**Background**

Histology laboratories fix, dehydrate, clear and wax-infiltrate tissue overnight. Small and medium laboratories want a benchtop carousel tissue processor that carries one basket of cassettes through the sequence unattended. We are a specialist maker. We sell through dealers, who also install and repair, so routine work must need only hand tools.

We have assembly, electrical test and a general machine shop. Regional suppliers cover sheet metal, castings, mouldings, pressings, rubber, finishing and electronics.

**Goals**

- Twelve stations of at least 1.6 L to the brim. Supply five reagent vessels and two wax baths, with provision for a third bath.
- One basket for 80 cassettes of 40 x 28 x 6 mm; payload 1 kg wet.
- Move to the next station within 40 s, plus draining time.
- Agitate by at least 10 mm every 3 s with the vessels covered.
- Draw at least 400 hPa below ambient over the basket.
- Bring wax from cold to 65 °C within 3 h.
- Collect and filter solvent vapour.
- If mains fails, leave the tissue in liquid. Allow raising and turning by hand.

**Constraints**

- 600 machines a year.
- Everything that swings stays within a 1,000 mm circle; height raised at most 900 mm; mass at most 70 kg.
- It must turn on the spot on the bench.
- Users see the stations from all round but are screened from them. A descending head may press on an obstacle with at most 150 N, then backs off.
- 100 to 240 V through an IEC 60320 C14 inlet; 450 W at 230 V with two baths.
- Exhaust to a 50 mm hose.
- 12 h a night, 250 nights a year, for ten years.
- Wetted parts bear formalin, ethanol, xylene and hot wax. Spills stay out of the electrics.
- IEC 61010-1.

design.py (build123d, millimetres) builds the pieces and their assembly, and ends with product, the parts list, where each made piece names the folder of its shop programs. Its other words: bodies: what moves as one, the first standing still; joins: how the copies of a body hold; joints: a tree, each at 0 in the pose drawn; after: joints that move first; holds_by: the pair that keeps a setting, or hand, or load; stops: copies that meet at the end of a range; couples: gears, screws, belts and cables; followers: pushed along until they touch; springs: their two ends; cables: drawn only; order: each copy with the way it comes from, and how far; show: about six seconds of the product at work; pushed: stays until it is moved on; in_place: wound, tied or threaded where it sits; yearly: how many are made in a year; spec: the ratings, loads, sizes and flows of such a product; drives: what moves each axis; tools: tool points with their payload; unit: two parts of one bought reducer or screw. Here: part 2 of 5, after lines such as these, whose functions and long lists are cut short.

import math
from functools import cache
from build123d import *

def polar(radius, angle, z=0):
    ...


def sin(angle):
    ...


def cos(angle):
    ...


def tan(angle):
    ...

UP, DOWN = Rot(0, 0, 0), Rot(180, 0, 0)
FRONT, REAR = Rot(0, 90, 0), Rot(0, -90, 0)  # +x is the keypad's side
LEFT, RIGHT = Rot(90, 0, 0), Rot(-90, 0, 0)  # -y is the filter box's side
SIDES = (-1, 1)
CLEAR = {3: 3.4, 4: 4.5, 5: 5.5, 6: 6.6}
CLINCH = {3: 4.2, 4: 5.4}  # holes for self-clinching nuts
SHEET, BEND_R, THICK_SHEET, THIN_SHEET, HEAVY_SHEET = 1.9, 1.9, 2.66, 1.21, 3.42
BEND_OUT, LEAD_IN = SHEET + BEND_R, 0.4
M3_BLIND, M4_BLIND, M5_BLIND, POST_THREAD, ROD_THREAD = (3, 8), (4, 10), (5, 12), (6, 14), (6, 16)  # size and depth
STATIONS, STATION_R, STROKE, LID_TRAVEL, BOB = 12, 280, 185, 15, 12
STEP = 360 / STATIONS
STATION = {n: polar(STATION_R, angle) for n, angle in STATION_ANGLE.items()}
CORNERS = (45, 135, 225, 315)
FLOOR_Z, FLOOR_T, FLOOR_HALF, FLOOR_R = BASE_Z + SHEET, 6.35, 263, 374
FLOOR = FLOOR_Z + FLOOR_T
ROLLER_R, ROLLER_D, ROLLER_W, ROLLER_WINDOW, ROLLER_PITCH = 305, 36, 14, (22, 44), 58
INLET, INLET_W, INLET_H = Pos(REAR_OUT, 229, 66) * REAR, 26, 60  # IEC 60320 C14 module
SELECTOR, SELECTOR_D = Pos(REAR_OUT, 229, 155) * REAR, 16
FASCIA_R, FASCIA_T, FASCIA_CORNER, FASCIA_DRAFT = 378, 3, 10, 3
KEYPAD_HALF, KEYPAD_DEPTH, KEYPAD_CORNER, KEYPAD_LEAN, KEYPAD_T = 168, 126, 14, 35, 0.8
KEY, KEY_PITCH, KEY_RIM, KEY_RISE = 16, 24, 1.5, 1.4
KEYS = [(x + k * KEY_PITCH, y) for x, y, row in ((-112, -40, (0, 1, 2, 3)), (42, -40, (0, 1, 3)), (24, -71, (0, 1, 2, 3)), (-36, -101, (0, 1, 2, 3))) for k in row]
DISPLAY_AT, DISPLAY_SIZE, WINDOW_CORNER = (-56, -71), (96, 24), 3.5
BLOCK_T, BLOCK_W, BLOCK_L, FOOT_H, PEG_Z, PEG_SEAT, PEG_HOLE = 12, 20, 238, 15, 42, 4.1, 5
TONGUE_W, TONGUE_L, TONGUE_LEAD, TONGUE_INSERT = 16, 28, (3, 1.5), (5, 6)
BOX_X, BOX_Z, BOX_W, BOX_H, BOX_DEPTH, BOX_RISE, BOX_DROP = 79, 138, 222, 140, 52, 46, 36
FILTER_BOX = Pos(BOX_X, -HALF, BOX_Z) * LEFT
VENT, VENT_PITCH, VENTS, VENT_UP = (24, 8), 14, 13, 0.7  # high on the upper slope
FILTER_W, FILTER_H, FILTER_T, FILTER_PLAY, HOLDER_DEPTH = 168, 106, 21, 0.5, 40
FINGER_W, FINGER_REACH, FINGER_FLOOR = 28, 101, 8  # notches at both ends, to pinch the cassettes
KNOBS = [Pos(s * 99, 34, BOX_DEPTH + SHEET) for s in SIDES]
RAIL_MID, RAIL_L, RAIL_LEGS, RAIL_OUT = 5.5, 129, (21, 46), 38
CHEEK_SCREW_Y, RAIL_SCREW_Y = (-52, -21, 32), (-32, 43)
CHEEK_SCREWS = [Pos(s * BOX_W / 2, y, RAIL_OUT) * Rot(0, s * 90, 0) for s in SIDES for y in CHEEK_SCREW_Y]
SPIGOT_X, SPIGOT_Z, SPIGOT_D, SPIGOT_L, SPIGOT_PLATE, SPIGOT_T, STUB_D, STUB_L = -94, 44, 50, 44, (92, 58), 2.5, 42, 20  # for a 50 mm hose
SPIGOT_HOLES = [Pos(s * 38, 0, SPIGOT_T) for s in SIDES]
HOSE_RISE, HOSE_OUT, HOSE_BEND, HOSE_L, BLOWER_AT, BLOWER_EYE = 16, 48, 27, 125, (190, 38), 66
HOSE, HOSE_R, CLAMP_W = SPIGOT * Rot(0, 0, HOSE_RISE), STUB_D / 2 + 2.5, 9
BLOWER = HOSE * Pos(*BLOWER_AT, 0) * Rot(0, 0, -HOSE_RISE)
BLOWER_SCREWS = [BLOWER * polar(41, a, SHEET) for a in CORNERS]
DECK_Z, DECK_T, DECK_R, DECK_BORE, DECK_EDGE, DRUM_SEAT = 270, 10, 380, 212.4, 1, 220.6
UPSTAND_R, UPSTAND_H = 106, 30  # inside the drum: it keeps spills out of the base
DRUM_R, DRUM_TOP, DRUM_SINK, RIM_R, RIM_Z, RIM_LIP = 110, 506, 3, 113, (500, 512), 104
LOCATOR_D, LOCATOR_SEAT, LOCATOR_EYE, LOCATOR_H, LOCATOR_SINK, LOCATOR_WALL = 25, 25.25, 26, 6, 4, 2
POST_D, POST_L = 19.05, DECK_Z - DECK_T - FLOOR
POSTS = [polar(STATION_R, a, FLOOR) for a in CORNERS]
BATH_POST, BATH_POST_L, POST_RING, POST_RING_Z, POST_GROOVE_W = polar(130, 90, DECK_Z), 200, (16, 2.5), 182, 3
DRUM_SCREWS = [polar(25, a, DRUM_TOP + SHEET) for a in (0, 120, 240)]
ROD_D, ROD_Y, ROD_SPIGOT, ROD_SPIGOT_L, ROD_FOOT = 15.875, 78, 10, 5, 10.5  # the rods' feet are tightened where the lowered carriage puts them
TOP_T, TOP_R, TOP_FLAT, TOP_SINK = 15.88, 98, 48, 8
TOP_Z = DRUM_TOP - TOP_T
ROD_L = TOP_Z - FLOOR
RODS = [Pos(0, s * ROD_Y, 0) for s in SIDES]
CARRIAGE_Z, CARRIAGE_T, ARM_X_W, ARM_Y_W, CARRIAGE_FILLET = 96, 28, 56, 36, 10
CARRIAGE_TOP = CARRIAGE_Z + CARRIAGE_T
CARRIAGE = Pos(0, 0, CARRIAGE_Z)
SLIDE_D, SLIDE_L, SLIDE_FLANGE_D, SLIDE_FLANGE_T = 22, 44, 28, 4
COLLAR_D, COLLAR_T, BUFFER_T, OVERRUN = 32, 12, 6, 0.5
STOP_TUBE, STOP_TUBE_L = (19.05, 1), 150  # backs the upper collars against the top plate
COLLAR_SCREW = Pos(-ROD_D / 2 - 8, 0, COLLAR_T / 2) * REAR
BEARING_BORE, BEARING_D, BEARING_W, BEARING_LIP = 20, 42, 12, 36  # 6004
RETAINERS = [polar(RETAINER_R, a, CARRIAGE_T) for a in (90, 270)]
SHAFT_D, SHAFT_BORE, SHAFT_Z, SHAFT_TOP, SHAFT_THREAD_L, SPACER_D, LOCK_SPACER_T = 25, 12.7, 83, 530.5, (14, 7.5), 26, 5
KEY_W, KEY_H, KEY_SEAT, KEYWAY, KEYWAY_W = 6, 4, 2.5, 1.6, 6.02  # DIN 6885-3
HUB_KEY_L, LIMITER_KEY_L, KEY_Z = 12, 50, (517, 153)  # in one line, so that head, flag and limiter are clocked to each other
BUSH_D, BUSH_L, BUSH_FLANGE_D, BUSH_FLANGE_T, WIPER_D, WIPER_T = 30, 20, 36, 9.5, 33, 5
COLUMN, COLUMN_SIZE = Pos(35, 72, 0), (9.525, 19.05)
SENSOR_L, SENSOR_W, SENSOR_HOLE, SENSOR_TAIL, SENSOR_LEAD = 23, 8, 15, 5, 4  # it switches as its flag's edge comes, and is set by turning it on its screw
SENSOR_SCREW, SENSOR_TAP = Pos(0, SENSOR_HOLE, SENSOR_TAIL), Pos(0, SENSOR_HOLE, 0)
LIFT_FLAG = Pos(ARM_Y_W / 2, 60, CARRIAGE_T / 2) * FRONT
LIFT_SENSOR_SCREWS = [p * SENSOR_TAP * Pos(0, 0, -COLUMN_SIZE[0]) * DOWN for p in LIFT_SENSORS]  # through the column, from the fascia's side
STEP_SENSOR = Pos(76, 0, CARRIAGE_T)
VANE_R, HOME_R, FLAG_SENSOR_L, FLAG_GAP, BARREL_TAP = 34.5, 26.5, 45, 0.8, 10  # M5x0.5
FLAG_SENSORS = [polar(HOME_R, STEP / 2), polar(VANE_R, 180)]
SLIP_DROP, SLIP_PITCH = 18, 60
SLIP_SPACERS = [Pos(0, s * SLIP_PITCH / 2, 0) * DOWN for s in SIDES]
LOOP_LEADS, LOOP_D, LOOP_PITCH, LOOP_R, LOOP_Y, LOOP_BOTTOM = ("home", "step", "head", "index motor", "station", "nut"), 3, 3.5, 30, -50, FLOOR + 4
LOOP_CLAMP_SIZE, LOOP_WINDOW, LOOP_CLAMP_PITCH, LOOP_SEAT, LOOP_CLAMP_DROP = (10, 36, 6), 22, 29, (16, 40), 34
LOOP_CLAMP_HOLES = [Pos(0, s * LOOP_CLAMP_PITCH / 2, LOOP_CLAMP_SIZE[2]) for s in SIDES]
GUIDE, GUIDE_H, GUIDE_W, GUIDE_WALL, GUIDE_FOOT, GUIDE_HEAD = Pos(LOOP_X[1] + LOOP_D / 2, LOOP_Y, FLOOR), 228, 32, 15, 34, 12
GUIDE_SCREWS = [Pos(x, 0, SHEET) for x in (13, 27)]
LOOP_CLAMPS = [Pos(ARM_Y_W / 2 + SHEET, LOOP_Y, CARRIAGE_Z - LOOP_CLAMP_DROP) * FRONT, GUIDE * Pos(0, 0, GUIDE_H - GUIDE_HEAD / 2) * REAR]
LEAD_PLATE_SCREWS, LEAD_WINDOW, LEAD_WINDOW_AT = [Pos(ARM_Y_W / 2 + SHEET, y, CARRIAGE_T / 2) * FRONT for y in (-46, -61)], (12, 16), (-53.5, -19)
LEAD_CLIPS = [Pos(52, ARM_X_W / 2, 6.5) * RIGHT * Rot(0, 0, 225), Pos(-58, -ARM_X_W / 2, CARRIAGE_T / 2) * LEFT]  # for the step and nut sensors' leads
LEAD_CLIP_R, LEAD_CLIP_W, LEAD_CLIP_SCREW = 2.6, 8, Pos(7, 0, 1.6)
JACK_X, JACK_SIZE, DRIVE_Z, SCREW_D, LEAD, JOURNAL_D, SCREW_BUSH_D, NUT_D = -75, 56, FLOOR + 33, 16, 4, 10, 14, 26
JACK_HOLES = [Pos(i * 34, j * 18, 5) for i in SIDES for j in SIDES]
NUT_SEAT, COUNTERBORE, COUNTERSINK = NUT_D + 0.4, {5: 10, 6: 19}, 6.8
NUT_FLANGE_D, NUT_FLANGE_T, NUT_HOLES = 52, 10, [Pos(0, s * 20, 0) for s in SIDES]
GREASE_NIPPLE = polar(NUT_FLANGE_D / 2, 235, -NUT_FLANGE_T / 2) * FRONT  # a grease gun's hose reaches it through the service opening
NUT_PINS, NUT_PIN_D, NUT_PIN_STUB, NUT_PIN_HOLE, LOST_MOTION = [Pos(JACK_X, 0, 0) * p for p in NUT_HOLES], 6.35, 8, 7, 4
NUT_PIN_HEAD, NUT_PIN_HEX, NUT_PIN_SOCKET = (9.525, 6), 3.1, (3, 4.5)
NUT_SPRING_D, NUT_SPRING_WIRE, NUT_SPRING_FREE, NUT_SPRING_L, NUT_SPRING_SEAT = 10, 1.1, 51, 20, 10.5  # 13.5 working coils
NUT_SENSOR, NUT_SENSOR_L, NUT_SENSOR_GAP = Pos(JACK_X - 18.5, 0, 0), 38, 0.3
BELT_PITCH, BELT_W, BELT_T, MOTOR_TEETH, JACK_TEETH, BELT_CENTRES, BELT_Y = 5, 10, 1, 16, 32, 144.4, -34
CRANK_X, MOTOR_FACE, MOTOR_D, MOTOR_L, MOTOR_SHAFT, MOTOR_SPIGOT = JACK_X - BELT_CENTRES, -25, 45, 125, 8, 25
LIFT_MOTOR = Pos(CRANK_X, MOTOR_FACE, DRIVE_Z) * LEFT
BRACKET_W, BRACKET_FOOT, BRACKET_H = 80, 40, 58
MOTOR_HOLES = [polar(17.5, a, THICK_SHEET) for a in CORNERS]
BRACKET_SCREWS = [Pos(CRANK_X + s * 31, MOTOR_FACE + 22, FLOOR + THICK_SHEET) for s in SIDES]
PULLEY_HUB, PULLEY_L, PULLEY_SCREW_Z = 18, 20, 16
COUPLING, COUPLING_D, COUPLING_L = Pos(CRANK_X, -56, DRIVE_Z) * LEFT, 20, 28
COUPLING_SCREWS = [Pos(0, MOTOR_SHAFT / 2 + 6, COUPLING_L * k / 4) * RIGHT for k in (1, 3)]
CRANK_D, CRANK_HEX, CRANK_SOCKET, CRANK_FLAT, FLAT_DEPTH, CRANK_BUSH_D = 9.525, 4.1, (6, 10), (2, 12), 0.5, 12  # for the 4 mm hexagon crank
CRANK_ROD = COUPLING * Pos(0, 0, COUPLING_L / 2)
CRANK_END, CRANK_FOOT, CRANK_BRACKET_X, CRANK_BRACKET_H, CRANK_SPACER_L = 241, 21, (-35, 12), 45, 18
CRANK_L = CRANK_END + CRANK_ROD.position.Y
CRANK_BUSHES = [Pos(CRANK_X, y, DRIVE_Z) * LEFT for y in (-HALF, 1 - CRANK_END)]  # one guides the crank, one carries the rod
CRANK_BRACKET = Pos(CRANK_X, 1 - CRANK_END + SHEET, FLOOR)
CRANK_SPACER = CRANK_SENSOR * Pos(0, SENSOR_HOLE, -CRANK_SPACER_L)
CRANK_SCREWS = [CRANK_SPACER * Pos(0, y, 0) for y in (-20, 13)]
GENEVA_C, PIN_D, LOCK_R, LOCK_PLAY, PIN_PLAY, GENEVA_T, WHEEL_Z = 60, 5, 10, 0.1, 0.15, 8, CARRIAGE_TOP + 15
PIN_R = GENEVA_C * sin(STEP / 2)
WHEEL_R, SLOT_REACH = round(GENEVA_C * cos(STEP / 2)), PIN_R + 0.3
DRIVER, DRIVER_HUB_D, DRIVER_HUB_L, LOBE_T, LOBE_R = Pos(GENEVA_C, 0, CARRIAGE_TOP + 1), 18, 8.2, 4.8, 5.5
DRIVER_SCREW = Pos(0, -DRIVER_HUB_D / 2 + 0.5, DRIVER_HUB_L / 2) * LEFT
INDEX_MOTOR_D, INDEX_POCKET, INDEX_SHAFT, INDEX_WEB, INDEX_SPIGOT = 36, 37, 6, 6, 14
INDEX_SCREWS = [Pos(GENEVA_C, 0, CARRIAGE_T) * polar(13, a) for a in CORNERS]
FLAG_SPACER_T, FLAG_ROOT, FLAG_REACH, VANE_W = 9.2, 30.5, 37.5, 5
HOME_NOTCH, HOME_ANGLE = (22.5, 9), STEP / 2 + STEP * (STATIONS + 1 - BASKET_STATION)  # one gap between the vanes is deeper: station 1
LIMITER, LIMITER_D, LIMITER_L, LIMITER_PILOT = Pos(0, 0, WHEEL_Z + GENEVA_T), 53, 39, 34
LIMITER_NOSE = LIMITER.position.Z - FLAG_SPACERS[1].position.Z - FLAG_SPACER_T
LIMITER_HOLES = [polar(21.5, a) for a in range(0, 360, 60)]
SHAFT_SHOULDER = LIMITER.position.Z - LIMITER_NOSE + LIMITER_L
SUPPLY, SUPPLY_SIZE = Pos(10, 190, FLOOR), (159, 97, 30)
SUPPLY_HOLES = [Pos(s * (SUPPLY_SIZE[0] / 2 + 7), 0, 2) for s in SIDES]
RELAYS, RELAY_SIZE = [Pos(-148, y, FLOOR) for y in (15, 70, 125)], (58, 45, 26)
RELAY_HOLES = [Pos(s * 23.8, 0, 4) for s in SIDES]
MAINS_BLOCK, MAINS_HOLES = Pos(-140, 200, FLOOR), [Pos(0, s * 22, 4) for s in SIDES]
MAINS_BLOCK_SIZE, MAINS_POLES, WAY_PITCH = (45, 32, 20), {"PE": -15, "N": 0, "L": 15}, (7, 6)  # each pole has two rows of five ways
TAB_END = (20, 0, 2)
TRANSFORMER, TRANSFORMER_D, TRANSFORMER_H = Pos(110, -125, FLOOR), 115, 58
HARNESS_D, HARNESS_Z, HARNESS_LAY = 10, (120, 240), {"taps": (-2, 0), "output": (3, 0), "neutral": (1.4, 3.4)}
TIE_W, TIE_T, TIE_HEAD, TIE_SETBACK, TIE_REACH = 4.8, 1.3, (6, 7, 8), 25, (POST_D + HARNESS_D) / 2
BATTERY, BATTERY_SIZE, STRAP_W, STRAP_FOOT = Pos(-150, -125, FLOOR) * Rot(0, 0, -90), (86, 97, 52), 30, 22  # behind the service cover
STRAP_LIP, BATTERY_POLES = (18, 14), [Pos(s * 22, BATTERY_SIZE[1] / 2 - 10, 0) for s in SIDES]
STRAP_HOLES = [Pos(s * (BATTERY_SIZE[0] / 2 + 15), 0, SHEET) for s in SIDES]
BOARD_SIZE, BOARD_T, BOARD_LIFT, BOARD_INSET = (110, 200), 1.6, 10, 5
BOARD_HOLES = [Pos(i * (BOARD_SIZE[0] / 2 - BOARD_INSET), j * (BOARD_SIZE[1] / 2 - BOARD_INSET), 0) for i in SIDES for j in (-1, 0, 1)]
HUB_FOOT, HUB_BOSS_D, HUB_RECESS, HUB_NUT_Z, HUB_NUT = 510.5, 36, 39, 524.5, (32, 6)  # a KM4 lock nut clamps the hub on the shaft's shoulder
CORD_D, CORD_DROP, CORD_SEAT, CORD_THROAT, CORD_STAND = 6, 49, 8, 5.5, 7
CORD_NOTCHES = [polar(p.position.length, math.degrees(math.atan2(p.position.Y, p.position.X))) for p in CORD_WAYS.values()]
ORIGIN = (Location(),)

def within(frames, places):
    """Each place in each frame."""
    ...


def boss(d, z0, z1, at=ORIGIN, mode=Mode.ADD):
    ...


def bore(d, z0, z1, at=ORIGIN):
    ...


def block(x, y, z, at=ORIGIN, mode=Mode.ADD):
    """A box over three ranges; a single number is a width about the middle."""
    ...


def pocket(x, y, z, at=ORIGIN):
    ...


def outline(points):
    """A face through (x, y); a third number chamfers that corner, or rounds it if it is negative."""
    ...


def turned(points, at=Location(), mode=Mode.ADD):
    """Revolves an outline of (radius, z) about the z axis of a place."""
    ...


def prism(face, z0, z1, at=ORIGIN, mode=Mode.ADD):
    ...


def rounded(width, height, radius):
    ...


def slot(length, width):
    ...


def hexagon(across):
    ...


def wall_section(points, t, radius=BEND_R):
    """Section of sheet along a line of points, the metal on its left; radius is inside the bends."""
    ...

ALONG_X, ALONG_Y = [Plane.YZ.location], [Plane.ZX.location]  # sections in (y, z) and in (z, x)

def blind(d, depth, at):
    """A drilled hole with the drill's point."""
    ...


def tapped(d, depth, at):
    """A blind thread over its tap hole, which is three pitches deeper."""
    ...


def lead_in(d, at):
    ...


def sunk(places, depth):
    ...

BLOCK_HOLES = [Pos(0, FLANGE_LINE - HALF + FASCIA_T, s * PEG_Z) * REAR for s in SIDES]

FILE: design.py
BLOCK_SECTION = [(0, -BLOCK_W), (BLOCK_T, -BLOCK_W), (BLOCK_T, -BLOCK_T * tan(FASCIA_DRAFT)), (0, 0)]
TONGUE_SECTION = [(-TONGUE_W, -TONGUE_L / 2), (-TONGUE_LEAD[1], -TONGUE_L / 2), (0, TONGUE_LEAD[0] - TONGUE_L / 2),
                  (0, TONGUE_L / 2 - TONGUE_LEAD[0]), (-TONGUE_LEAD[1], TONGUE_L / 2), (-TONGUE_W, TONGUE_L / 2)]


def make_fascia_block():
    with BuildPart() as part:
        prism(outline(BLOCK_SECTION), -BLOCK_L / 2, BLOCK_L / 2)
        bore(PEG_SEAT, -BLOCK_T, 0, BLOCK_HOLES)
    return part.part


def make_fascia_tongue():
    with BuildPart() as part:
        prism(outline(TONGUE_SECTION), -TONGUE_W / 2, TONGUE_W / 2, ALONG_Y)
        blind(TONGUE_INSERT[0], TONGUE_INSERT[1] + 2, ORIGIN)
    return part.part


def make_tongue_insert():
    with BuildPart() as part:
        boss(TONGUE_INSERT[0], -TONGUE_INSERT[1], 0)
        bore(4, -TONGUE_INSERT[1], 0)
    return part.part


def make_fascia_foot():  # it stands on the floor plate
    with BuildPart() as part:
        block(BLOCK_W, BLOCK_W, (0, FOOT_H))
    return part.part


def make_keypad():
    with BuildPart() as part:
        half, depth, corner, top = KEYPAD_HALF - 5, KEYPAD_DEPTH - 9, KEYPAD_CORNER - 4, -5
        with BuildSketch():
            with Locations((0, top - corner)):
                Ellipse(half, depth - corner)
                Rectangle(2 * half, depth, align=(Align.CENTER, Align.MIN), mode=Mode.SUBTRACT)
                SlotOverall(2 * half, 2 * corner)
        extrude(amount=KEYPAD_T)
        prism(rounded(KEY, KEY, 3), 0, KEYPAD_T + KEY_RISE, [Pos(p) for p in KEYS])
        prism(rounded(KEY - 2 * KEY_RIM, KEY - 2 * KEY_RIM, 3 - KEY_RIM), KEYPAD_T, KEYPAD_T + KEY_RISE, [Pos(p) for p in KEYS], Mode.SUBTRACT)  # the keys' rims are embossed
        prism(rounded(*DISPLAY_SIZE, WINDOW_CORNER), 0, KEYPAD_T, [Pos(DISPLAY_AT)], Mode.SUBTRACT)
    return part.part


def make_display():
    with BuildPart() as part:
        prism(rounded(DISPLAY_SIZE[0] - 1, DISPLAY_SIZE[1] - 1, 3), -FASCIA_T, 0)
        block(116, 37, (-FASCIA_T - 8, -FASCIA_T))
    return part.part


def make_roller_housing():
    width, length = ROLLER_WINDOW[0] - 2, ROLLER_WINDOW[1] - 2
    with BuildPart() as part:
        block(width, length, (FLOOR_Z, ROLLER_D + 4))
        block(width, ROLLER_PITCH + 14, (FLOOR, FLOOR + 2.5))
        pocket(ROLLER_W + 1, ROLLER_D + 2, (0, ROLLER_D + 1.5))
        boss(6, -width / 2, width / 2, [Pos(0, 0, ROLLER_D / 2) * FRONT])
        bore(CLEAR[5], 0, ROLLER_D, [Pos(0, s * ROLLER_PITCH / 2, 0) for s in SIDES])
    return part.part


def make_roller():
    with BuildPart() as part:
        turned([(3.05, -ROLLER_W / 2), (ROLLER_D / 2, -ROLLER_W / 2, -3), (ROLLER_D / 2, ROLLER_W / 2, -3), (3.05, ROLLER_W / 2)], Pos(0, 0, ROLLER_D / 2) * FRONT)
    return part.part


# ---- Fume path

def make_filter_box():
    half, top, relief = BOX_W / 2, BOX_H / 2, BEND_OUT + 1
    slopes = [(top + BOX_RISE - 1.5, 1.7), (top, BOX_DEPTH), (-top, BOX_DEPTH), (-top - BOX_DROP + 1.2, 1.7)]
    cheek = [(top + BOX_RISE, 0), (top - 2, BOX_DEPTH - relief), (2 - top, BOX_DEPTH - relief), (-top - BOX_DROP, 0)]
    vents = Pos(0, top + BOX_RISE * VENT_UP, BOX_DEPTH * (1 - VENT_UP)) * Rot(-math.degrees(math.atan2(BOX_DEPTH, BOX_RISE)), 0, 0)
    with BuildPart() as part:
        prism(wall_section(slopes, SHEET), relief - half, half - relief, ALONG_X)
        prism(wall_section([(1, -half), (BOX_DEPTH, -half), (BOX_DEPTH, half), (1, half)], SHEET), relief - top, top - relief, ALONG_Y)
        for x in (-half, half - SHEET):
            prism(outline(cheek), x, x + SHEET, ALONG_X)
        prism(rounded(FILTER_W + 6, FILTER_H + 6, 3), BOX_DEPTH - SHEET, BOX_DEPTH, mode=Mode.SUBTRACT)
        prism(rounded(2 * FINGER_REACH, FINGER_W, 8), BOX_DEPTH - SHEET, BOX_DEPTH, mode=Mode.SUBTRACT)
        prism(slot(*VENT), -4, 4, [vents * Pos((k - (VENTS - 1) / 2) * VENT_PITCH, 0, 0) * Rot(0, 0, 90) for k in range(VENTS)], Mode.SUBTRACT)
        bore(CLINCH[4], -2 * SHEET, 0, KNOBS)
        bore(CLEAR[4], -SHEET, 0, CHEEK_SCREWS)
    return part.part


RAILS = [FILTER_BOX * Pos(0, RAIL_MID, 0) * Rot(0, 0, a) * Pos(BOX_W / 2 - SHEET, 0, 0) for a in (180, 0)]


def make_filter_rail():
    heights = sorted({s * (y - RAIL_MID) for y in CHEEK_SCREW_Y for s in SIDES})
    with BuildPart() as part:
        prism(wall_section([(RAIL_LEGS[1], 0), (0, 0), (0, -RAIL_LEGS[0])], SHEET), -RAIL_L / 2, RAIL_L / 2, ALONG_Y)
        bore(CLINCH[4], -SHEET, 0, [Pos(0, y, RAIL_OUT) * FRONT for y in heights])
        bore(CLINCH[4], 0, SHEET, [Pos(SHEET - 14, y - RAIL_MID, 0) for y in RAIL_SCREW_Y])
    return part.part


def make_filter_holder():
    x, y, relief = FILTER_W / 2 + SHEET + FILTER_PLAY, FILTER_H / 2 + SHEET + FILTER_PLAY, BEND_OUT + 1
    with BuildPart() as part:
        prism(wall_section([(-y, HOLDER_DEPTH), (-y, 0), (y, 0), (y, HOLDER_DEPTH)], SHEET), relief - x, x - relief, ALONG_X)
        prism(wall_section([(HOLDER_DEPTH, x), (0, x), (0, -x), (HOLDER_DEPTH, -x)], SHEET), relief - y, y - relief, ALONG_Y)
        prism(Pos(0, HOLDER_DEPTH) * rounded(FINGER_W, 2 * (HOLDER_DEPTH - FINGER_FLOOR), 8), -x, x, ALONG_X, Mode.SUBTRACT)
        bore(BLOWER_EYE, 0, SHEET, [FILTER_BOX.inverse() * BLOWER])
        bore(CLEAR[4], -SHEET, 0, within(FILTER_BOX.inverse(), BLOWER_SCREWS))
    return part.part


PAD_T, PAD_SIZE, GASKET_WEB = 6, (100, 40), 8  # gasket and pad have the same area, and each is squeezed to 4
FILTER_Z = (SHEET + BOX_DEPTH) / 2 - FILTER_T


def make_filter():
    with BuildPart() as part:
        prism(rounded(FILTER_W, FILTER_H, 3), 0, FILTER_T)
    return part.part


def make_filter_pad():
    with BuildPart() as part:
        prism(rounded(*PAD_SIZE, 4), -PAD_T, 0)
    return part.part


def make_filter_gasket():
    width, height = FILTER_W - 4, FILTER_H - 4
    with BuildPart() as part:
        prism(rounded(width, height, 6), 0, PAD_T)
        prism(rounded(width - 2 * GASKET_WEB, height - 2 * GASKET_WEB, 3), 0, PAD_T, mode=Mode.SUBTRACT)
    return part.part


def make_filter_cover():
    half, face, lip = BOX_W / 2 + SHEET + 1, BOX_DEPTH + SHEET, 12
    with BuildPart() as part:
        prism(wall_section([(face - lip, -half), (face, -half), (face, half), (face - lip, half)], SHEET), -BOX_H / 2, BOX_H / 2, ALONG_Y)
        bore(CLEAR[4], -SHEET, 0, KNOBS)
    return part.part


def make_knob():
    with BuildPart() as part:
        turned([(0, -8), (2, -8, 0.4), (2, 0), (6, 0), (6, 4), (10, 4), (10, 12, -2), (0, 12)])
        bore(2, 4, 12, [polar(10.4, a) for a in range(0, 360, 20)])
    return part.part


def make_spigot():
    wall, draft = 2, tan(0.6)
    with BuildPart() as part:
        extrude(rounded(*SPIGOT_PLATE, 7), SPIGOT_T, taper=1)
        turned([(0, -STUB_L), (STUB_D / 2 - STUB_L * draft, -STUB_L, 0.5), (STUB_D / 2, 0, -0.5), (SPIGOT_D / 2 + 3, 0), (SPIGOT_D / 2 + 3, SPIGOT_T),
                (SPIGOT_D / 2 + SPIGOT_L * draft, SPIGOT_T, -1), (SPIGOT_D / 2, SPIGOT_L, 0.5), (0, SPIGOT_L)])
        turned([(0, -STUB_L), (STUB_D / 2 - wall, -STUB_L), (STUB_D / 2 - wall - STUB_L * draft, 0), (STUB_D / 2 - wall - STUB_L * draft, SPIGOT_T),
                (SPIGOT_D / 2 - wall - SPIGOT_L * draft, SPIGOT_T, -1), (SPIGOT_D / 2 - wall, SPIGOT_L), (0, SPIGOT_L)], mode=Mode.SUBTRACT)
        bore(CLEAR[4], -SPIGOT_T, 0, SPIGOT_HOLES)
    return part.part


def make_fume_hose():
    with BuildPart() as part:
        with BuildLine(Plane.XZ) as path:
            FilletPolyline((0, -6), (0, -HOSE_OUT), (HOSE_L, -HOSE_OUT), radius=HOSE_BEND)
        with BuildSketch(Plane.XY.offset(-6)):
            Circle(HOSE_R)
            Circle(STUB_D / 2 - 0.6, mode=Mode.SUBTRACT)  # it is stretched over both stubs
        sweep(path=path.line)
    return part.part


def make_hose_clamp():
    with BuildPart() as part:
        boss(2 * HOSE_R + 1.4, -CLAMP_W / 2, CLAMP_W / 2)
        block((HOSE_R - 2, HOSE_R + 9), 16, CLAMP_W)
        prism(hexagon(7), 8, 14, [Pos(HOSE_R + 5, 0, 0) * LEFT])
        bore(2 * HOSE_R, -CLAMP_W / 2, CLAMP_W / 2)
    return part.part


def make_blower():
    outlet = [Rot(0, 0, HOSE_RISE) * Pos(0, -BLOWER_AT[1], -HOSE_OUT) * REAR]
    with BuildPart() as part:
        turned([(0, -SHEET), (48, -SHEET), (48, -10), (37, -10), (37, -25), (62, -25, -5), (62, -71, -5), (26, -71), (26, -80, -2), (0, -80)])
        boss(STUB_D, 0, BLOWER_AT[0] - HOSE_L + 15, outlet)
        bore(BLOWER_EYE - 2, -60, 0)
        bore(STUB_D - 4, 0, BLOWER_AT[0], outlet)
        bore(4, -10, 0, within(BLOWER.inverse(), sunk(BLOWER_SCREWS, SHEET)))
    return part.part


# ---- Deck and drum

def make_deck():
    with BuildPart() as part:
        turned([(DECK_BORE / 2, -DECK_T), (DECK_R, -DECK_T), (DECK_R, 0, DECK_EDGE), (DRUM_SEAT / 2, 0), (DRUM_SEAT / 2, -DRUM_SINK), (DECK_BORE / 2, -DRUM_SINK)])
        bore(LOCATOR_SEAT, -LOCATOR_SINK, 0, STATION.values())
        bore(CLEAR[6], -DECK_T, 0, [Pos(p.position.X, p.position.Y, 0) for p in POSTS + [BATH_POST]])
        bore(CORD_SEAT, -DECK_T, 0, CORD_NOTCHES)
        pocket((0, 2 * CORD_SEAT), CORD_THROAT, (-DECK_T, 0), CORD_NOTCHES)
    return part.part


def make_deck_upstand():
    with BuildPart() as part:
        boss(2 * UPSTAND_R, 0, UPSTAND_H)
        bore(2 * (UPSTAND_R - THIN_SHEET), 0, UPSTAND_H)
    return part.part


def make_cord_clip():
    with BuildPart() as part:
        block(16, 16, (0, 1.5))
        block(10, CORD_D + 3, (0, CORD_STAND + 4))
        bore(CORD_D + 0.2, -5, 5, [Pos(0, 0, CORD_STAND) * FRONT])
        pocket(10, CORD_D - 1, (CORD_STAND, CORD_STAND + 4))
    return part.part


def make_locator():
    r, top = LOCATOR_D / 2, LOCATOR_H - LOCATOR_WALL
    with BuildPart() as part:
        turned([(0, top), (r - LOCATOR_WALL - 0.2, top, -1), (r - LOCATOR_WALL, -LOCATOR_SINK), (r, -LOCATOR_SINK, 0.4), (r, 0), (r - 0.15, LOCATOR_H, -1.5), (0, LOCATOR_H)])
    return part.part


def make_deck_post():
    with BuildPart() as part:
        turned([(0, 0), (POST_D / 2, 0, 0.5), (POST_D / 2, POST_L, 0.5), (0, POST_L)])
        tapped(*POST_THREAD, [DOWN, Pos(0, 0, POST_L)])
    return part.part


def make_bath_post():
    r, root, (low, high) = POST_D / 2, POST_RING[0] / 2, [POST_RING_Z + s * POST_GROOVE_W / 2 for s in SIDES]
    with BuildPart() as part:
        turned([(0, 0), (r, 0, 0.5), (r, low), (root, low), (root, high), (r, high), (r, BATH_POST_L, 1), (0, BATH_POST_L)])
        tapped(*POST_THREAD, [DOWN])
    return part.part


DRUM_H = DRUM_TOP - DECK_Z + DRUM_SINK


def make_drum():
    with BuildPart() as part:
        boss(2 * DRUM_R, 0, DRUM_H)
        bore(2 * (DRUM_R - THIN_SHEET), 0, DRUM_H)
    return part.part


def make_drum_lid():
    with BuildPart() as part:
        boss(2 * DRUM_R, 0, SHEET)
        bore(SHAFT_D + 2, 0, SHEET)
        bore(CLEAR[4], -SHEET, 0, sunk(DRUM_SCREWS, DRUM_TOP))
    return part.part


def make_drum_rim():
    seat, height = DRUM_TOP + SHEET - RIM_Z[0], RIM_Z[1] - RIM_Z[0]
    with BuildPart() as part:
        turned([(DRUM_R, 0), (RIM_R, 0), (RIM_R - 0.2, height, -2.5), (RIM_LIP + 0.2, height, -1.5), (RIM_LIP, seat), (DRUM_R, seat)])
    return part.part


# ---- Tower and lift

def make_guide_rod():
    r, s = ROD_D / 2, ROD_SPIGOT / 2 - 0.01
    with BuildPart() as part:
        turned([(0, -ROD_SPIGOT_L), (s, -ROD_SPIGOT_L, 0.5), (s, 0), (r, 0, 0.8), (r, ROD_L, 0.8), (s, ROD_L), (s, ROD_L + ROD_SPIGOT_L, 0.5), (0, ROD_L + ROD_SPIGOT_L)])
        tapped(*ROD_THREAD, [Pos(0, 0, -ROD_SPIGOT_L) * DOWN, Pos(0, 0, ROD_L + ROD_SPIGOT_L)])
    return part.part


def make_stop_collar():
    r = ROD_D / 2 + 0.04
    with BuildPart() as part:
        turned([(r, 0, 0.5), (COLLAR_D / 2, 0, 0.5), (COLLAR_D / 2, COLLAR_T, 0.5), (r, COLLAR_T, 0.5)])
        bore(5, -10, 1, [COLLAR_SCREW])
    return part.part


def make_stop_tube():
    with BuildPart() as part:
        boss(STOP_TUBE[0], 0, STOP_TUBE_L)
        bore(STOP_TUBE[0] - 2 * STOP_TUBE[1], 0, STOP_TUBE_L)
    return part.part


def make_buffer():
    with BuildPart() as part:
        boss(COLLAR_D - 2, 0, BUFFER_T)
        bore(ROD_D + 0.6, 0, BUFFER_T)
    return part.part


COLUMN_HOLES = within(COLUMN.inverse(), LIFT_SENSOR_SCREWS)


def make_sensor_column():
    with BuildPart() as part:
        block(*COLUMN_SIZE, (FLOOR, TOP_Z))
        tapped(*M5_BLIND, [Pos(0, 0, FLOOR) * DOWN, Pos(0, 0, TOP_Z)])
        bore(CLEAR[3], -COLUMN_SIZE[0], 0, COLUMN_HOLES)
    return part.part


def block_sensor(hole):
    with BuildPart() as part:
        block(SENSOR_W, SENSOR_W, (0, SENSOR_W))
        block(SENSOR_W, (0, SENSOR_L - SENSOR_W / 2), (0, SENSOR_TAIL))
        bore(hole, -SENSOR_TAIL, 0, [SENSOR_SCREW])
    return part.part


def make_sensor():
    return block_sensor(3.2)


def make_lift_sensor():
    return block_sensor(3)


def make_top_plate():
    with BuildPart() as part:
        boss(2 * TOP_R, -TOP_T, 0)
        pocket((TOP_FLAT, TOP_R), 2 * TOP_R, (-TOP_T, 0))
        fillet(part.edges().filter_by(Axis.Z).group_by(Axis.X)[-1], 6)
        bore(BUSH_D, -TOP_T, 0)
        bore(WIPER_D, -WIPER_T, 0)
        bore(ROD_SPIGOT, -TOP_T, 0, RODS)
        bore(COUNTERBORE[6], -TOP_SINK, 0, RODS)
        bore(CLEAR[5], -TOP_T, 0, [COLUMN])
        bore(COUNTERBORE[5], -TOP_SINK, 0, [COLUMN])
        bore(SCREW_BUSH_D, -TOP_T, 0, [Pos(JACK_X, 0, 0)])
        bore(4, -TOP_T - SHEET, 0, sunk(DRUM_SCREWS, DRUM_TOP))
    return part.part


def flanged_bush(inside, outside, length, flange_d, flange_t, tight=0.06):
    """Pressed in up to its flange's face at z = 0; that closes its bore by two thirds of tight."""
    r, top = (outside + tight) / 2, length - flange_t
    with BuildPart() as part:
        turned([(inside / 2, -flange_t, 0.5), (flange_d / 2, -flange_t, 0.5), (flange_d / 2, 0), (r, 0), (r, top, 0.5), (inside / 2, top, 0.5)])
    return part.part


def make_shaft_bush():
    return flanged_bush(SHAFT_D + 0.09, BUSH_D, BUSH_L, BUSH_FLANGE_D, BUSH_FLANGE_T)


def make_slide_bush():
    return flanged_bush(ROD_D + 0.085, SLIDE_D, SLIDE_L, SLIDE_FLANGE_D, SLIDE_FLANGE_T)


def make_screw_bush():
    return flanged_bush(JOURNAL_D + 0.08, SCREW_BUSH_D, 12, SCREW_BUSH_D + 4, 2, 0.04)


def make_wiper():
    with BuildPart() as part:
        turned([(SHAFT_D / 2 + 1.5, 0), (WIPER_D / 2, 0, 0.5), (WIPER_D / 2, WIPER_T), (SHAFT_D / 2, WIPER_T), (SHAFT_D / 2, WIPER_T - 1)])
    return part.part


BARREL_SEATS = [NUT_SENSOR * DOWN, *[p * Pos(0, 0, CARRIAGE_T) for p in FLAG_SENSORS]]  # counterbored from the sensing end
CARRIAGE_M4 = RETAINERS + SLIP_SPACERS + [LIFT_FLAG] + sunk(LEAD_PLATE_SCREWS, SHEET)
CARRIAGE_M3 = [STEP_SENSOR * SENSOR_TAP] + within(LEAD_CLIPS, Pos(LEAD_CLIP_SCREW.position.X, 0, 0))

def make_carriage():
    with BuildPart() as part:
        with BuildSketch() as plan:
            with Locations(((JACK_X + GENEVA_C) / 2, 0)):
                SlotCenterToCenter(GENEVA_C - JACK_X, ARM_X_W)
            SlotCenterToCenter(2 * ROD_Y, ARM_Y_W, rotation=90)
            fillet(plan.vertices().sort_by_distance((0, 0, 0))[:4], CARRIAGE_FILLET)
        extrude(amount=CARRIAGE_T)
        bore(BEARING_LIP, 0, CARRIAGE_T)
        bore(BEARING_D, CARRIAGE_T - 2 * BEARING_W, CARRIAGE_T)
        lead_in(BEARING_D, [Pos(0, 0, CARRIAGE_T)])
        bore(SLIDE_D, 0, CARRIAGE_T, RODS)
        bore(NUT_SEAT, 0, CARRIAGE_T, [Pos(JACK_X, 0, 0)])
        bore(NUT_PIN_HOLE, 0, CARRIAGE_T, NUT_PINS)
        bore(NUT_SPRING_SEAT, 0, NUT_SPRING_L, NUT_PINS)
        bore(5, -CARRIAGE_T, 0, BARREL_SEATS)
        blind(CLEAR[5], CARRIAGE_T - BARREL_TAP, BARREL_SEATS)
        bore(INDEX_POCKET, 0, CARRIAGE_T - INDEX_WEB, [Pos(GENEVA_C, 0, 0)])
        bore(INDEX_SPIGOT, 0, CARRIAGE_T, [Pos(GENEVA_C, 0, 0)])
        for place in INDEX_SCREWS:
            turned([(0, 0), (0, -INDEX_WEB), (CLEAR[3] / 2, -INDEX_WEB), (CLEAR[3] / 2, (CLEAR[3] - COUNTERSINK) / 2), (COUNTERSINK / 2, 0)], place, Mode.SUBTRACT)
        tapped(*M4_BLIND, CARRIAGE_M4)
        tapped(*M3_BLIND, CARRIAGE_M3)
    return part.part


LOOP_CLAMP_SCREWS = within(LOOP_CLAMPS, LOOP_CLAMP_HOLES)


def make_lead_plate():
    """It hangs from the carriage's arm, and carries the loop's moving end."""
    outer, inner, flank, top = LOOP_Y - LOOP_SEAT[1] / 2, LOOP_Y + LOOP_SEAT[1] / 2, -ARM_X_W / 2 - CARRIAGE_FILLET - 1, CARRIAGE_T - 4
    low, high = [s * LOOP_SEAT[0] / 2 - LOOP_CLAMP_DROP for s in SIDES]
    with BuildPart() as part:
        prism(outline([(outer, low, -3), (inner, low, -3), (inner, high), (flank, high + inner - flank), (flank, top, -3), (outer, top, -3)]), ARM_Y_W / 2, ARM_Y_W / 2 + SHEET, ALONG_X)
        prism(rounded(*LEAD_WINDOW, 3), 0, SHEET, [Pos(ARM_Y_W / 2, *LEAD_WINDOW_AT) * FRONT], Mode.SUBTRACT)
        bore(CLEAR[4], -SHEET, 0, LEAD_PLATE_SCREWS)
        bore(CLINCH[3], -SHEET, 0, within(CARRIAGE.inverse(), sunk(LOOP_CLAMP_SCREWS[:2], LOOP_CLAMP_SIZE[2])))
    return part.part


def make_loop_guide():
    half, relief, neck = GUIDE_W / 2, BEND_OUT + 0.5, GUIDE_H - GUIDE_HEAD
    with BuildPart() as part:
        prism(wall_section([(0, GUIDE_FOOT), (0, 0), (GUIDE_H, 0)], SHEET), relief - half, half - relief, ALONG_Y)
        prism(wall_section([(-GUIDE_WALL, -half), (SHEET, -half), (SHEET, half), (-GUIDE_WALL, half)], SHEET), 2 * relief, neck - relief)
        prism(rounded(GUIDE_HEAD, LOOP_SEAT[1], 2), 0, SHEET, [Pos(0, 0, neck + GUIDE_HEAD / 2) * FRONT])
        bore(CLEAR[4], -SHEET, 0, GUIDE_SCREWS)
        bore(CLINCH[3], -SHEET, 0, within(GUIDE.inverse(), sunk(LOOP_CLAMP_SCREWS[2:], LOOP_CLAMP_SIZE[2])))
    return part.part


def make_loop_clamp():
    length, width, height = LOOP_CLAMP_SIZE
    with BuildPart() as part:
        prism(rounded(length, width, 2), 0, height)
        pocket(length, LOOP_WINDOW, (0, LOOP_D))
        bore(CLEAR[3], -height, 0, LOOP_CLAMP_HOLES)
    return part.part


def make_lead_clip():
    loop, (reach, _, t) = [Pos(0, 0, LEAD_CLIP_R) * LEFT], LEAD_CLIP_SCREW.position
    with BuildPart() as part:
        boss(2 * LEAD_CLIP_R, -LEAD_CLIP_W / 2, LEAD_CLIP_W / 2, loop)
        block((0, reach), LEAD_CLIP_W, (0, t))
        boss(LEAD_CLIP_W, -t, 0, [LEAD_CLIP_SCREW])
        bore(LOOP_D, -LEAD_CLIP_W / 2, LEAD_CLIP_W / 2, loop)
        bore(CLEAR[3], -t, 0, [LEAD_CLIP_SCREW])
    return part.part


def make_jack_case():
    half, axis = JACK_SIZE / 2, DRIVE_Z - FLOOR
    with BuildPart() as part:
        prism(rounded(JACK_SIZE, JACK_SIZE, 4), 0, axis + half)
        prism(rounded(JACK_SIZE + 26, JACK_SIZE, 4), 0, 5)
        bore(CLEAR[5], -5, 0, JACK_HOLES)
        bore(JOURNAL_D + 0.06, 10, axis + half)
        bore(MOTOR_SHAFT + 0.06, 0, half, [Pos(0, 0, axis) * LEFT])
    return part.part


def d_shaft(d, z0, z1, flat_from):
    """A motor's shaft, with the flat for a set screw toward +y."""
    boss(d, z0, z1)
    pocket(d, (d / 2 - FLAT_DEPTH, d), (flat_from, z1))


def make_jack_input():
    with BuildPart() as part:
        d_shaft(MOTOR_SHAFT, JOURNAL_D / 2 + 1, PULLEY_L - BELT_Y + 1, -BELT_Y + 5)
    return part.part


def make_lift_screw():
    neck, top, r = DRIVE_Z - FLOOR + JACK_SIZE / 2 + 0.1, ROD_L - 2.5, JOURNAL_D / 2
    with BuildPart() as part:
        turned([(0, 10.1), (r, 10.1), (r, neck), (SCREW_D / 2, neck), (SCREW_D / 2, top, 1.5), (r, top), (r, top + 12, 0.8), (0, top + 12)])
    return part.part


def make_lift_nut():
    r, rim = SCREW_D / 2 + 0.05, NUT_FLANGE_D / 2
    with BuildPart() as part:
        turned([(r, -NUT_FLANGE_T), (rim, -NUT_FLANGE_T, 0.5), (rim, 0), (NUT_D / 2, 0), (NUT_D / 2, CARRIAGE_T, 1), (r, CARRIAGE_T)])
        bore(4, -NUT_FLANGE_T, 0, NUT_HOLES)
        bore(6, -7, 0, [GREASE_NIPPLE])
        bore(3, -rim, 0, [GREASE_NIPPLE])
    return part.part


def make_grease_nipple():  # DIN 71412 A
    with BuildPart() as part:
        prism(hexagon(7), 0, 3)
        turned([(0, -5.5), (3, -5.5, 0.5), (3, 3), (2.2, 5), (3.25, 7.5, -2), (2, 10), (0, 10)])
    return part.part


def make_nut_spring():
    return washer(NUT_SPRING_D - 2 * NUT_SPRING_WIRE, NUT_SPRING_D, NUT_SPRING_L)


NUT_PIN_L = CARRIAGE_T + LOST_MOTION + NUT_PIN_HEAD[1]


def make_nut_pin():
    r, head, neck = NUT_PIN_D / 2, NUT_PIN_HEAD[0] / 2, CARRIAGE_T + LOST_MOTION
    with BuildPart() as part:
        turned([(0, -NUT_PIN_STUB), (2, -NUT_PIN_STUB, 0.5), (2, 0), (r, 0), (r, neck), (head, neck), (head, NUT_PIN_L, 0.5), (0, NUT_PIN_L)])
        blind(NUT_PIN_HEX, NUT_PIN_SOCKET[1], [Pos(0, 0, NUT_PIN_L)])
        prism(hexagon(NUT_PIN_HEX), NUT_PIN_L - NUT_PIN_SOCKET[0], NUT_PIN_L, mode=Mode.SUBTRACT)
    return part.part


def barrel_sensor(length):
    """Its face is at z = 0."""
    with BuildPart() as part:
        turned([(0, 0), (2.5, 0, 0.3), (2.5, length, 0.3), (0, length)])
    return part.part


def gearmotor(d, length, spigot, shaft, holes, thread):
    """Planetary gearhead and motor can, behind the mounting face at z = 0."""
    r, head = d / 2, -0.4 * length
    with BuildPart() as part:
        turned([(0, -length), (r - 1.5, -length, -2), (r - 1.5, head), (r, head, 0.5), (r, 0, 0.5), (spigot / 2 - 0.02, 0), (spigot / 2 - 0.02, 2, 0.3), (0, 2)])
        bore(shaft + 0.06, -20, 2)
        bore(thread, -8, 0, holes)
    return part.part


LIFT_MOTOR_TAPS = sunk(MOTOR_HOLES, THICK_SHEET)
INDEX_MOTOR = Pos(GENEVA_C, 0, CARRIAGE_TOP - INDEX_WEB)
INDEX_MOTOR_TAPS = within(INDEX_MOTOR.inverse() * CARRIAGE, sunk(INDEX_SCREWS, INDEX_WEB))


def make_lift_motor():
    return gearmotor(MOTOR_D, MOTOR_L, MOTOR_SPIGOT, MOTOR_SHAFT, LIFT_MOTOR_TAPS, 4)


def make_lift_motor_shaft():
    with BuildPart() as part:
        d_shaft(MOTOR_SHAFT, -19.9, MOTOR_FACE - CRANK_ROD.position.Y - 0.5, 14)
    return part.part


def make_motor_bracket():
    floor, face = FLOOR - DRIVE_Z, THICK_SHEET
    with BuildPart() as part:
        prism(wall_section([(floor + BRACKET_H, face), (floor, face), (floor, face - BRACKET_FOOT)], THICK_SHEET, 3), -BRACKET_W / 2, BRACKET_W / 2, ALONG_X)
        bore(MOTOR_SPIGOT + 0.2, 0, face)
        bore(CLEAR[4], -face, 0, MOTOR_HOLES)
        prism(slot(9, CLEAR[5]), -face, 0, within(LIFT_MOTOR.inverse(), BRACKET_SCREWS), Mode.SUBTRACT)  # to tighten the belt
    return part.part


def pulley_radius(teeth):
    return teeth * BELT_PITCH / math.pi / 2 - 0.42


PULLEY_SCREW = Pos(0, MOTOR_SHAFT / 2 - FLAT_DEPTH + 5, PULLEY_SCREW_Z) * RIGHT


def pulley(teeth):
    r = pulley_radius(teeth)
    with BuildPart() as part:
        boss(2 * r, -0.5, BELT_W + 0.5)
        pocket((r - 1.25, r + 1), 2.4, (-0.5, BELT_W + 0.5), [Rot(0, 0, 360 * k / teeth) for k in range(teeth)])
        boss(2 * r + 5, -0.5, 0.5, [Pos(0, 0, -1), Pos(0, 0, BELT_W + 1)])
        boss(PULLEY_HUB, BELT_W, PULLEY_L)
        bore(MOTOR_SHAFT + 0.02, -2, PULLEY_L)
        bore(4, -6, 2, [PULLEY_SCREW])
    return part.part


def make_motor_pulley():
    return pulley(MOTOR_TEETH)


def make_jack_pulley():
    return pulley(JACK_TEETH)


def band_outline(small, large, centres, thickness):
    """A band round two radii: the small one at the origin, the large one along x."""
    lean = math.degrees(math.asin((large - small) / centres))
    with BuildSketch() as sketch:
        for t, mode in ((thickness, Mode.ADD), (0, Mode.SUBTRACT)):
            a, b = [(x - (r + t) * sin(lean), (r + t) * cos(lean)) for x, r in ((0, small), (centres, large))]
            with BuildLine():
                ThreePointArc(a, (-small - t, 0), (a[0], -a[1]))
                Line((a[0], -a[1]), (b[0], -b[1]))
                ThreePointArc((b[0], -b[1]), (centres + large + t, 0), b)
                Line(b, a)
            make_face(mode=mode)
    return sketch.sketch


def make_belt():
    with BuildPart() as part:
        prism(band_outline(pulley_radius(MOTOR_TEETH), pulley_radius(JACK_TEETH), BELT_CENTRES, BELT_T), 0, BELT_W)
    return part.part


def make_coupling():
    r = MOTOR_SHAFT / 2 + 0.01
    with BuildPart() as part:
        turned([(r, 0, 0.5), (COUPLING_D / 2, 0, 0.5), (COUPLING_D / 2, COUPLING_L, 0.5), (r, COUPLING_L, 0.5)])
        bore(4, -8, 2, COUPLING_SCREWS)
    return part.part


def make_crank_rod():
    r, seat = MOTOR_SHAFT / 2 - 0.01, COUPLING_L / 2
    with BuildPart() as part:
        turned([(0, 0), (r, 0, 0.5), (r, seat), (CRANK_D / 2, seat), (CRANK_D / 2, CRANK_L, 0.5), (0, CRANK_L)])
        pocket(CRANK_D, (MOTOR_SHAFT / 2 - FLAT_DEPTH, CRANK_D), CRANK_FLAT)
        blind(CRANK_HEX, CRANK_SOCKET[1], [Pos(0, 0, CRANK_L)])
        prism(hexagon(CRANK_HEX), CRANK_L - CRANK_SOCKET[0], CRANK_L, mode=Mode.SUBTRACT)
    return part.part


def make_crank_bracket():
    with BuildPart() as part:
        prism(wall_section([(-CRANK_FOOT - SHEET, 0), (0, 0), (0, CRANK_BRACKET_H)], SHEET), *CRANK_BRACKET_X, ALONG_X)
        bore(CRANK_BUSH_D, -SHEET, 0, within(CRANK_BRACKET.inverse(), CRANK_BUSHES[1]))
        bore(CLEAR[4], -SHEET, 0, within(CRANK_BRACKET.inverse(), CRANK_SCREWS))
        bore(CLEAR[3], -SHEET, 0, within(CRANK_BRACKET.inverse(), CRANK_SPACER))
    return part.part


def make_crank_bush():
    r, hole = CRANK_D / 2 + 0.1, CRANK_BUSH_D / 2
    with BuildPart() as part:
        turned([(r, -9), (hole - 0.4, -9), (hole + 0.35, -6), (hole + 0.35, -SHEET - 0.1), (hole, -SHEET - 0.1), (hole, 0), (hole + 1.5, 0), (hole + 1.5, 1), (r, 1)])
        pocket(2 * hole + 2, 2.5, (-9, 0), [UP, Rot(0, 0, 90)])
    return part.part


# ---- Index

SHAFT_KEYS = [Pos(BEARING_BORE / 2 - KEY_SEAT, 0, z) * FRONT for z in KEY_Z]


def keyway(z0, z1, width=KEYWAY_W):
    pocket((0, BEARING_BORE / 2 + KEYWAY), width, (z0, z1))


def make_shaft():
    r, seat, inside = SHAFT_D / 2, BEARING_BORE / 2, SHAFT_BORE / 2
    with BuildPart() as part:
        turned([(inside, SHAFT_Z), (seat, SHAFT_Z, 0.8), (seat, SHAFT_SHOULDER), (r, SHAFT_SHOULDER, 0.3), (r, HUB_FOOT, 0.5), (seat, HUB_FOOT), (seat, SHAFT_TOP, 0.8), (inside, SHAFT_TOP)])
        for place, length in zip(SHAFT_KEYS, (HUB_KEY_L, LIMITER_KEY_L)):
            prism(slot(length, KEY_W), 0, KEY_H, [place], Mode.SUBTRACT)
    return part.part


def key(length):
    with BuildPart() as part:
        prism(slot(length, KEY_W), 0, KEY_H)
    return part.part


def make_hub_nut():
    d, high = HUB_NUT
    with BuildPart() as part:
        turned([(BEARING_BORE / 2, 0), (d / 2, 0, 1.5), (d / 2, high, 0.5), (BEARING_BORE / 2, high)])
        pocket((d / 2 - 2, d / 2), 4, (0, high), [Rot(0, 0, a) for a in CORNERS])
    return part.part


def spacer(length):
    r = BEARING_BORE / 2 + 0.1
    with BuildPart() as part:
        turned([(r, 0, 0.3), (SPACER_D / 2, 0, 0.3), (SPACER_D / 2, length, 0.3), (r, length, 0.3)])
    return part.part


def make_lock_spacer():
    return spacer(LOCK_SPACER_T)


def make_flag_spacer():
    with BuildPart() as part:
        add(spacer(FLAG_SPACER_T))
        keyway(0, FLAG_SPACER_T)
    return part.part


def make_home_flag():
    """A vane for each station; it turns with the head, beyond the limiter."""
    with BuildPart() as part:
        with BuildSketch():
            Circle(FLAG_ROOT)
            with PolarLocations(FLAG_ROOT, STATIONS):
                RectangleRounded(2 * (FLAG_REACH - FLAG_ROOT), VANE_W, 1)
            with Locations(polar(FLAG_ROOT, HOME_ANGLE)):
                RectangleRounded(2 * (FLAG_ROOT - HOME_NOTCH[0]), HOME_NOTCH[1], 1, mode=Mode.SUBTRACT)
        extrude(amount=SHEET)
        bore(BEARING_BORE + 0.3, 0, SHEET)
        keyway(0, SHEET, KEY_W + 0.2)
    return part.part


def make_limiter_hub():
    r, top = BEARING_BORE / 2 + 0.01, LIMITER_L - LIMITER_NOSE
    with BuildPart() as part:
        turned([(r, -LIMITER_NOSE), (16, -LIMITER_NOSE), (16, -2.55), (14, -2.55), (14, 10.05), (22.5, 10.05), (22.5, 25, 1), (20, 25), (20, top, 0.5), (r, top)])
        keyway(-LIMITER_NOSE, top)
    return part.part


def make_limiter_flange():
    pilot = LIMITER_PILOT / 2 - 0.02
    with BuildPart() as part:
        turned([(14.03, -2.5), (pilot, -2.5, 0.4), (pilot, 0), (LIMITER_D / 2, 0), (LIMITER_D / 2, 10, 0.5), (14.03, 10)])
        bore(4, 0, 8, LIMITER_HOLES)
    return part.part


@cache
def wheel_outline():
    with BuildSketch() as plan:
        Circle(WHEEL_R)
        with PolarLocations(GENEVA_C, STATIONS):
            Circle(LOCK_R + LOCK_PLAY, mode=Mode.SUBTRACT)
        with PolarLocations(GENEVA_C, STATIONS, start_angle=STEP / 2):
            SlotCenterToCenter(2 * SLOT_REACH, PIN_D + 2 * PIN_PLAY, mode=Mode.SUBTRACT)
    return plan.sketch


def make_geneva_wheel():
    with BuildPart() as part:
        prism(wheel_outline(), -GENEVA_T, 0)
        bore(LIMITER_PILOT, -GENEVA_T, 0)
        lead_in(LIMITER_PILOT, ORIGIN)
        bore(CLEAR[4], -GENEVA_T, 0, LIMITER_HOLES)
    return part.part


def lobe_outline():
    """The crank, which is also the cam that the step sensor sees."""
    lean = math.degrees(math.asin((LOCK_R - LOBE_R) / PIN_R))
    a, b = [(x + r * sin(lean), r * cos(lean)) for x, r in ((0, LOCK_R), (PIN_R, LOBE_R))]
    with BuildSketch() as plan:
        with BuildLine():
            ThreePointArc(a, (-LOCK_R, 0), (a[0], -a[1]))
            Line((a[0], -a[1]), (b[0], -b[1]))
            ThreePointArc((b[0], -b[1]), (PIN_R + LOBE_R, 0), b)
            Line(b, a)
        make_face()
    return plan.sketch


def lock_outline():
    with BuildSketch() as plan:
        Circle(LOCK_R)
        with Locations((GENEVA_C, 0)):
            Circle(WHEEL_R + 0.5, mode=Mode.SUBTRACT)
    return plan.sketch


DRIVER_H, DRIVER_BORE, PIN_SEAT = DRIVER_HUB_L + LOBE_T + 1 + GENEVA_T, INDEX_SHAFT + 0.02, PIN_D - 0.03


def make_geneva_driver():
    with BuildPart() as part:
        boss(DRIVER_HUB_D, 0, DRIVER_HUB_L)
        prism(lobe_outline(), DRIVER_HUB_L, DRIVER_HUB_L + LOBE_T)
        prism(lock_outline(), DRIVER_HUB_L + LOBE_T, DRIVER_H)
        blind(DRIVER_BORE, DRIVER_HUB_L + 1, [DOWN])
        bore(PIN_SEAT, 0, DRIVER_H, [Pos(PIN_R, 0, 0)])
        bore(4, -8, 1, [DRIVER_SCREW])
    return part.part


def make_index_motor():
    return gearmotor(INDEX_MOTOR_D, 72, INDEX_SPIGOT, INDEX_SHAFT, INDEX_MOTOR_TAPS, 3)


def make_index_motor_shaft():
    with BuildPart() as part:
        d_shaft(INDEX_SHAFT, -19.9, INDEX_WEB + DRIVER_HUB_L + 1, INDEX_WEB + 1)
    return part.part


SLIP_RING = CARRIAGE * Pos(0, 0, -SLIP_DROP)


def make_slip_ring():
    with BuildPart() as part:
        boss(22, -28, 0)
        prism(slot(SLIP_PITCH + 12, 24), -2.5, 0, [Rot(0, 0, 90)])
        bore(CLEAR[4], 0, 3, SLIP_SPACERS)
        bore(8.1, -22, 0)
    return part.part


def make_slip_rotor():
    with BuildPart() as part:
        boss(8, -21.9, 1)
        turned([(0, 0.1), (SHAFT_BORE / 2 - 0.04, 0.1), (SHAFT_BORE / 2 - 0.04, 15, 0.8), (0, 15)])
    return part.part


# ---- Electrics

def footed_unit(size, holes, foot):
    """A case on a flange that two M4 screws hold down."""
    reach = [max(abs(getattr(p.position, axis)) for p in holes) for axis in "XY"]
    with BuildPart() as part:
        block(size[0], size[1], (0, size[2]))
        block(2 * reach[0] + 12, 2 * reach[1] + 12, (0, foot))
        bore(CLEAR[4], -foot, 0, holes)
        bore(10, 0, size[2], holes)
    return part.part


def make_supply():
    return footed_unit(SUPPLY_SIZE, SUPPLY_HOLES, 2)


def make_transformer():
    r, eye = TRANSFORMER_D / 2, 20
    with BuildPart() as part:
        turned([(0, 0), (r, 0, -10), (r, TRANSFORMER_H, -10), (eye, TRANSFORMER_H, -6), (eye, TRANSFORMER_H - 10), (0, TRANSFORMER_H - 10)])
        bore(6, 0, 14)
    return part.part


def make_harness_tie():
    high, length, width = TIE_HEAD
    back = -TIE_REACH - POST_D / 2 - TIE_T / 2
    with BuildPart() as part:
        prism(band_outline(HARNESS_D / 2, POST_D / 2, TIE_REACH, TIE_T), -TIE_W / 2, TIE_W / 2, [Rot(0, 0, 180)])
        block((back - high, back), length, width)
    return part.part


def make_heater_relay():
    return footed_unit(RELAY_SIZE, RELAY_HOLES, 4)


def make_mains_block():
    return footed_unit(MAINS_BLOCK_SIZE, MAINS_HOLES, 4)


def make_earth_tag():
    with BuildPart() as part:
        boss(9, 0, 0.8)
        block((0, 16), 5, (0, 0.8))
        block((10, 16), 5, (0, 4))
        bore(4.3, 0, 0.8)
    return part.part


def make_earth_tab():
    with BuildPart() as part:
        block(10, 6.3, (0, 0.8))
        block((4, TAB_END[0]), 6.3, (0.7, 3.3))
    return part.part


def make_battery():
    with BuildPart() as part:
        prism(rounded(*BATTERY_SIZE[:2], 3), 0, BATTERY_SIZE[2])
        chamfer(part.edges().group_by(Axis.Z)[-1], 1.5)
        block(5, 6, (0, BATTERY_SIZE[2] + 5), BATTERY_POLES)
    return part.part


def make_battery_strap():
    half, end, top, lip = BATTERY_SIZE[0] / 2 + 0.3, BATTERY_SIZE[1] / 2 + 0.3, BATTERY_SIZE[2], BATTERY_SIZE[2] - STRAP_LIP[1]
    with BuildPart() as part:
        prism(wall_section([(0, half + STRAP_FOOT), (0, half), (top, half), (top, -half), (0, -half), (0, -half - STRAP_FOOT)], SHEET), -STRAP_W / 2, STRAP_W / 2, ALONG_Y)
        prism(wall_section([(-end, lip), (-end, top), (end, top), (end, lip)], SHEET), -STRAP_LIP[0] / 2, STRAP_LIP[0] / 2, ALONG_X)
        bore(CLEAR[4], -SHEET, 0, STRAP_HOLES)
    return part.part


def make_control_board():
    with BuildPart() as part:
        block(*BOARD_SIZE, (0, BOARD_T))
        bore(3.2, 0, BOARD_T, BOARD_HOLES)
    return part.part


def catches(half, width):
    """Two spring tongues whose barbs catch behind the rear panel."""
    for turn in (UP, Rot(0, 0, 180)):
        pocket(width + 2, (half - 2.5, half - 1), (-14, 0), [turn])
        prism(outline([(half - 1, -SHEET), (half + 0.6, -SHEET), (half - 0.5, -SHEET - 6), (half - 1, -SHEET - 6)]), -width / 2, width / 2, [turn * ALONG_X[0]])


def make_mains_inlet():
    with BuildPart() as part:
        block(INLET_H, INLET_W, (-30, 0))
        prism(rounded(INLET_H + 6, INLET_W + 6, 2), 0, 3)
        prism(outline([(-28, -11), (-14, -11, 4), (-14, 11, 4), (-28, 11)]), -14, 3, mode=Mode.SUBTRACT)
        block(2, 4, (-14, -1), [Pos(x, y, 0) for x, y in ((-23, -7), (-19, 0), (-23, 7))])
        catches(INLET_W / 2, 20)
        block((-9, 5), 22, (0, 4))  # fuse drawer
        block((10, 27), 14, (0, 6))  # rocker
    return part.part


def make_voltage_selector():
    with BuildPart() as part:
        turned([(0, -22), (SELECTOR_D / 2, -22, 0.5), (SELECTOR_D / 2, 0), (10, 0), (10, 3, 1), (0, 3)])
        catches(SELECTOR_D / 2, 4)
        pocket(12, 1.5, (1.5, 3))
    return part.part


def make_bonding_pin():
    with BuildPart() as part:
        turned([(0, -10), (3, -10, 0.6), (3, 0), (6, 0), (6, 1), (3, 1), (3, 13), (2.4, 14), (3, 15), (3, 20, -2), (0, 20)])
        prism(hexagon(ACROSS_FLATS[6]), 1, 5)
    return part.part
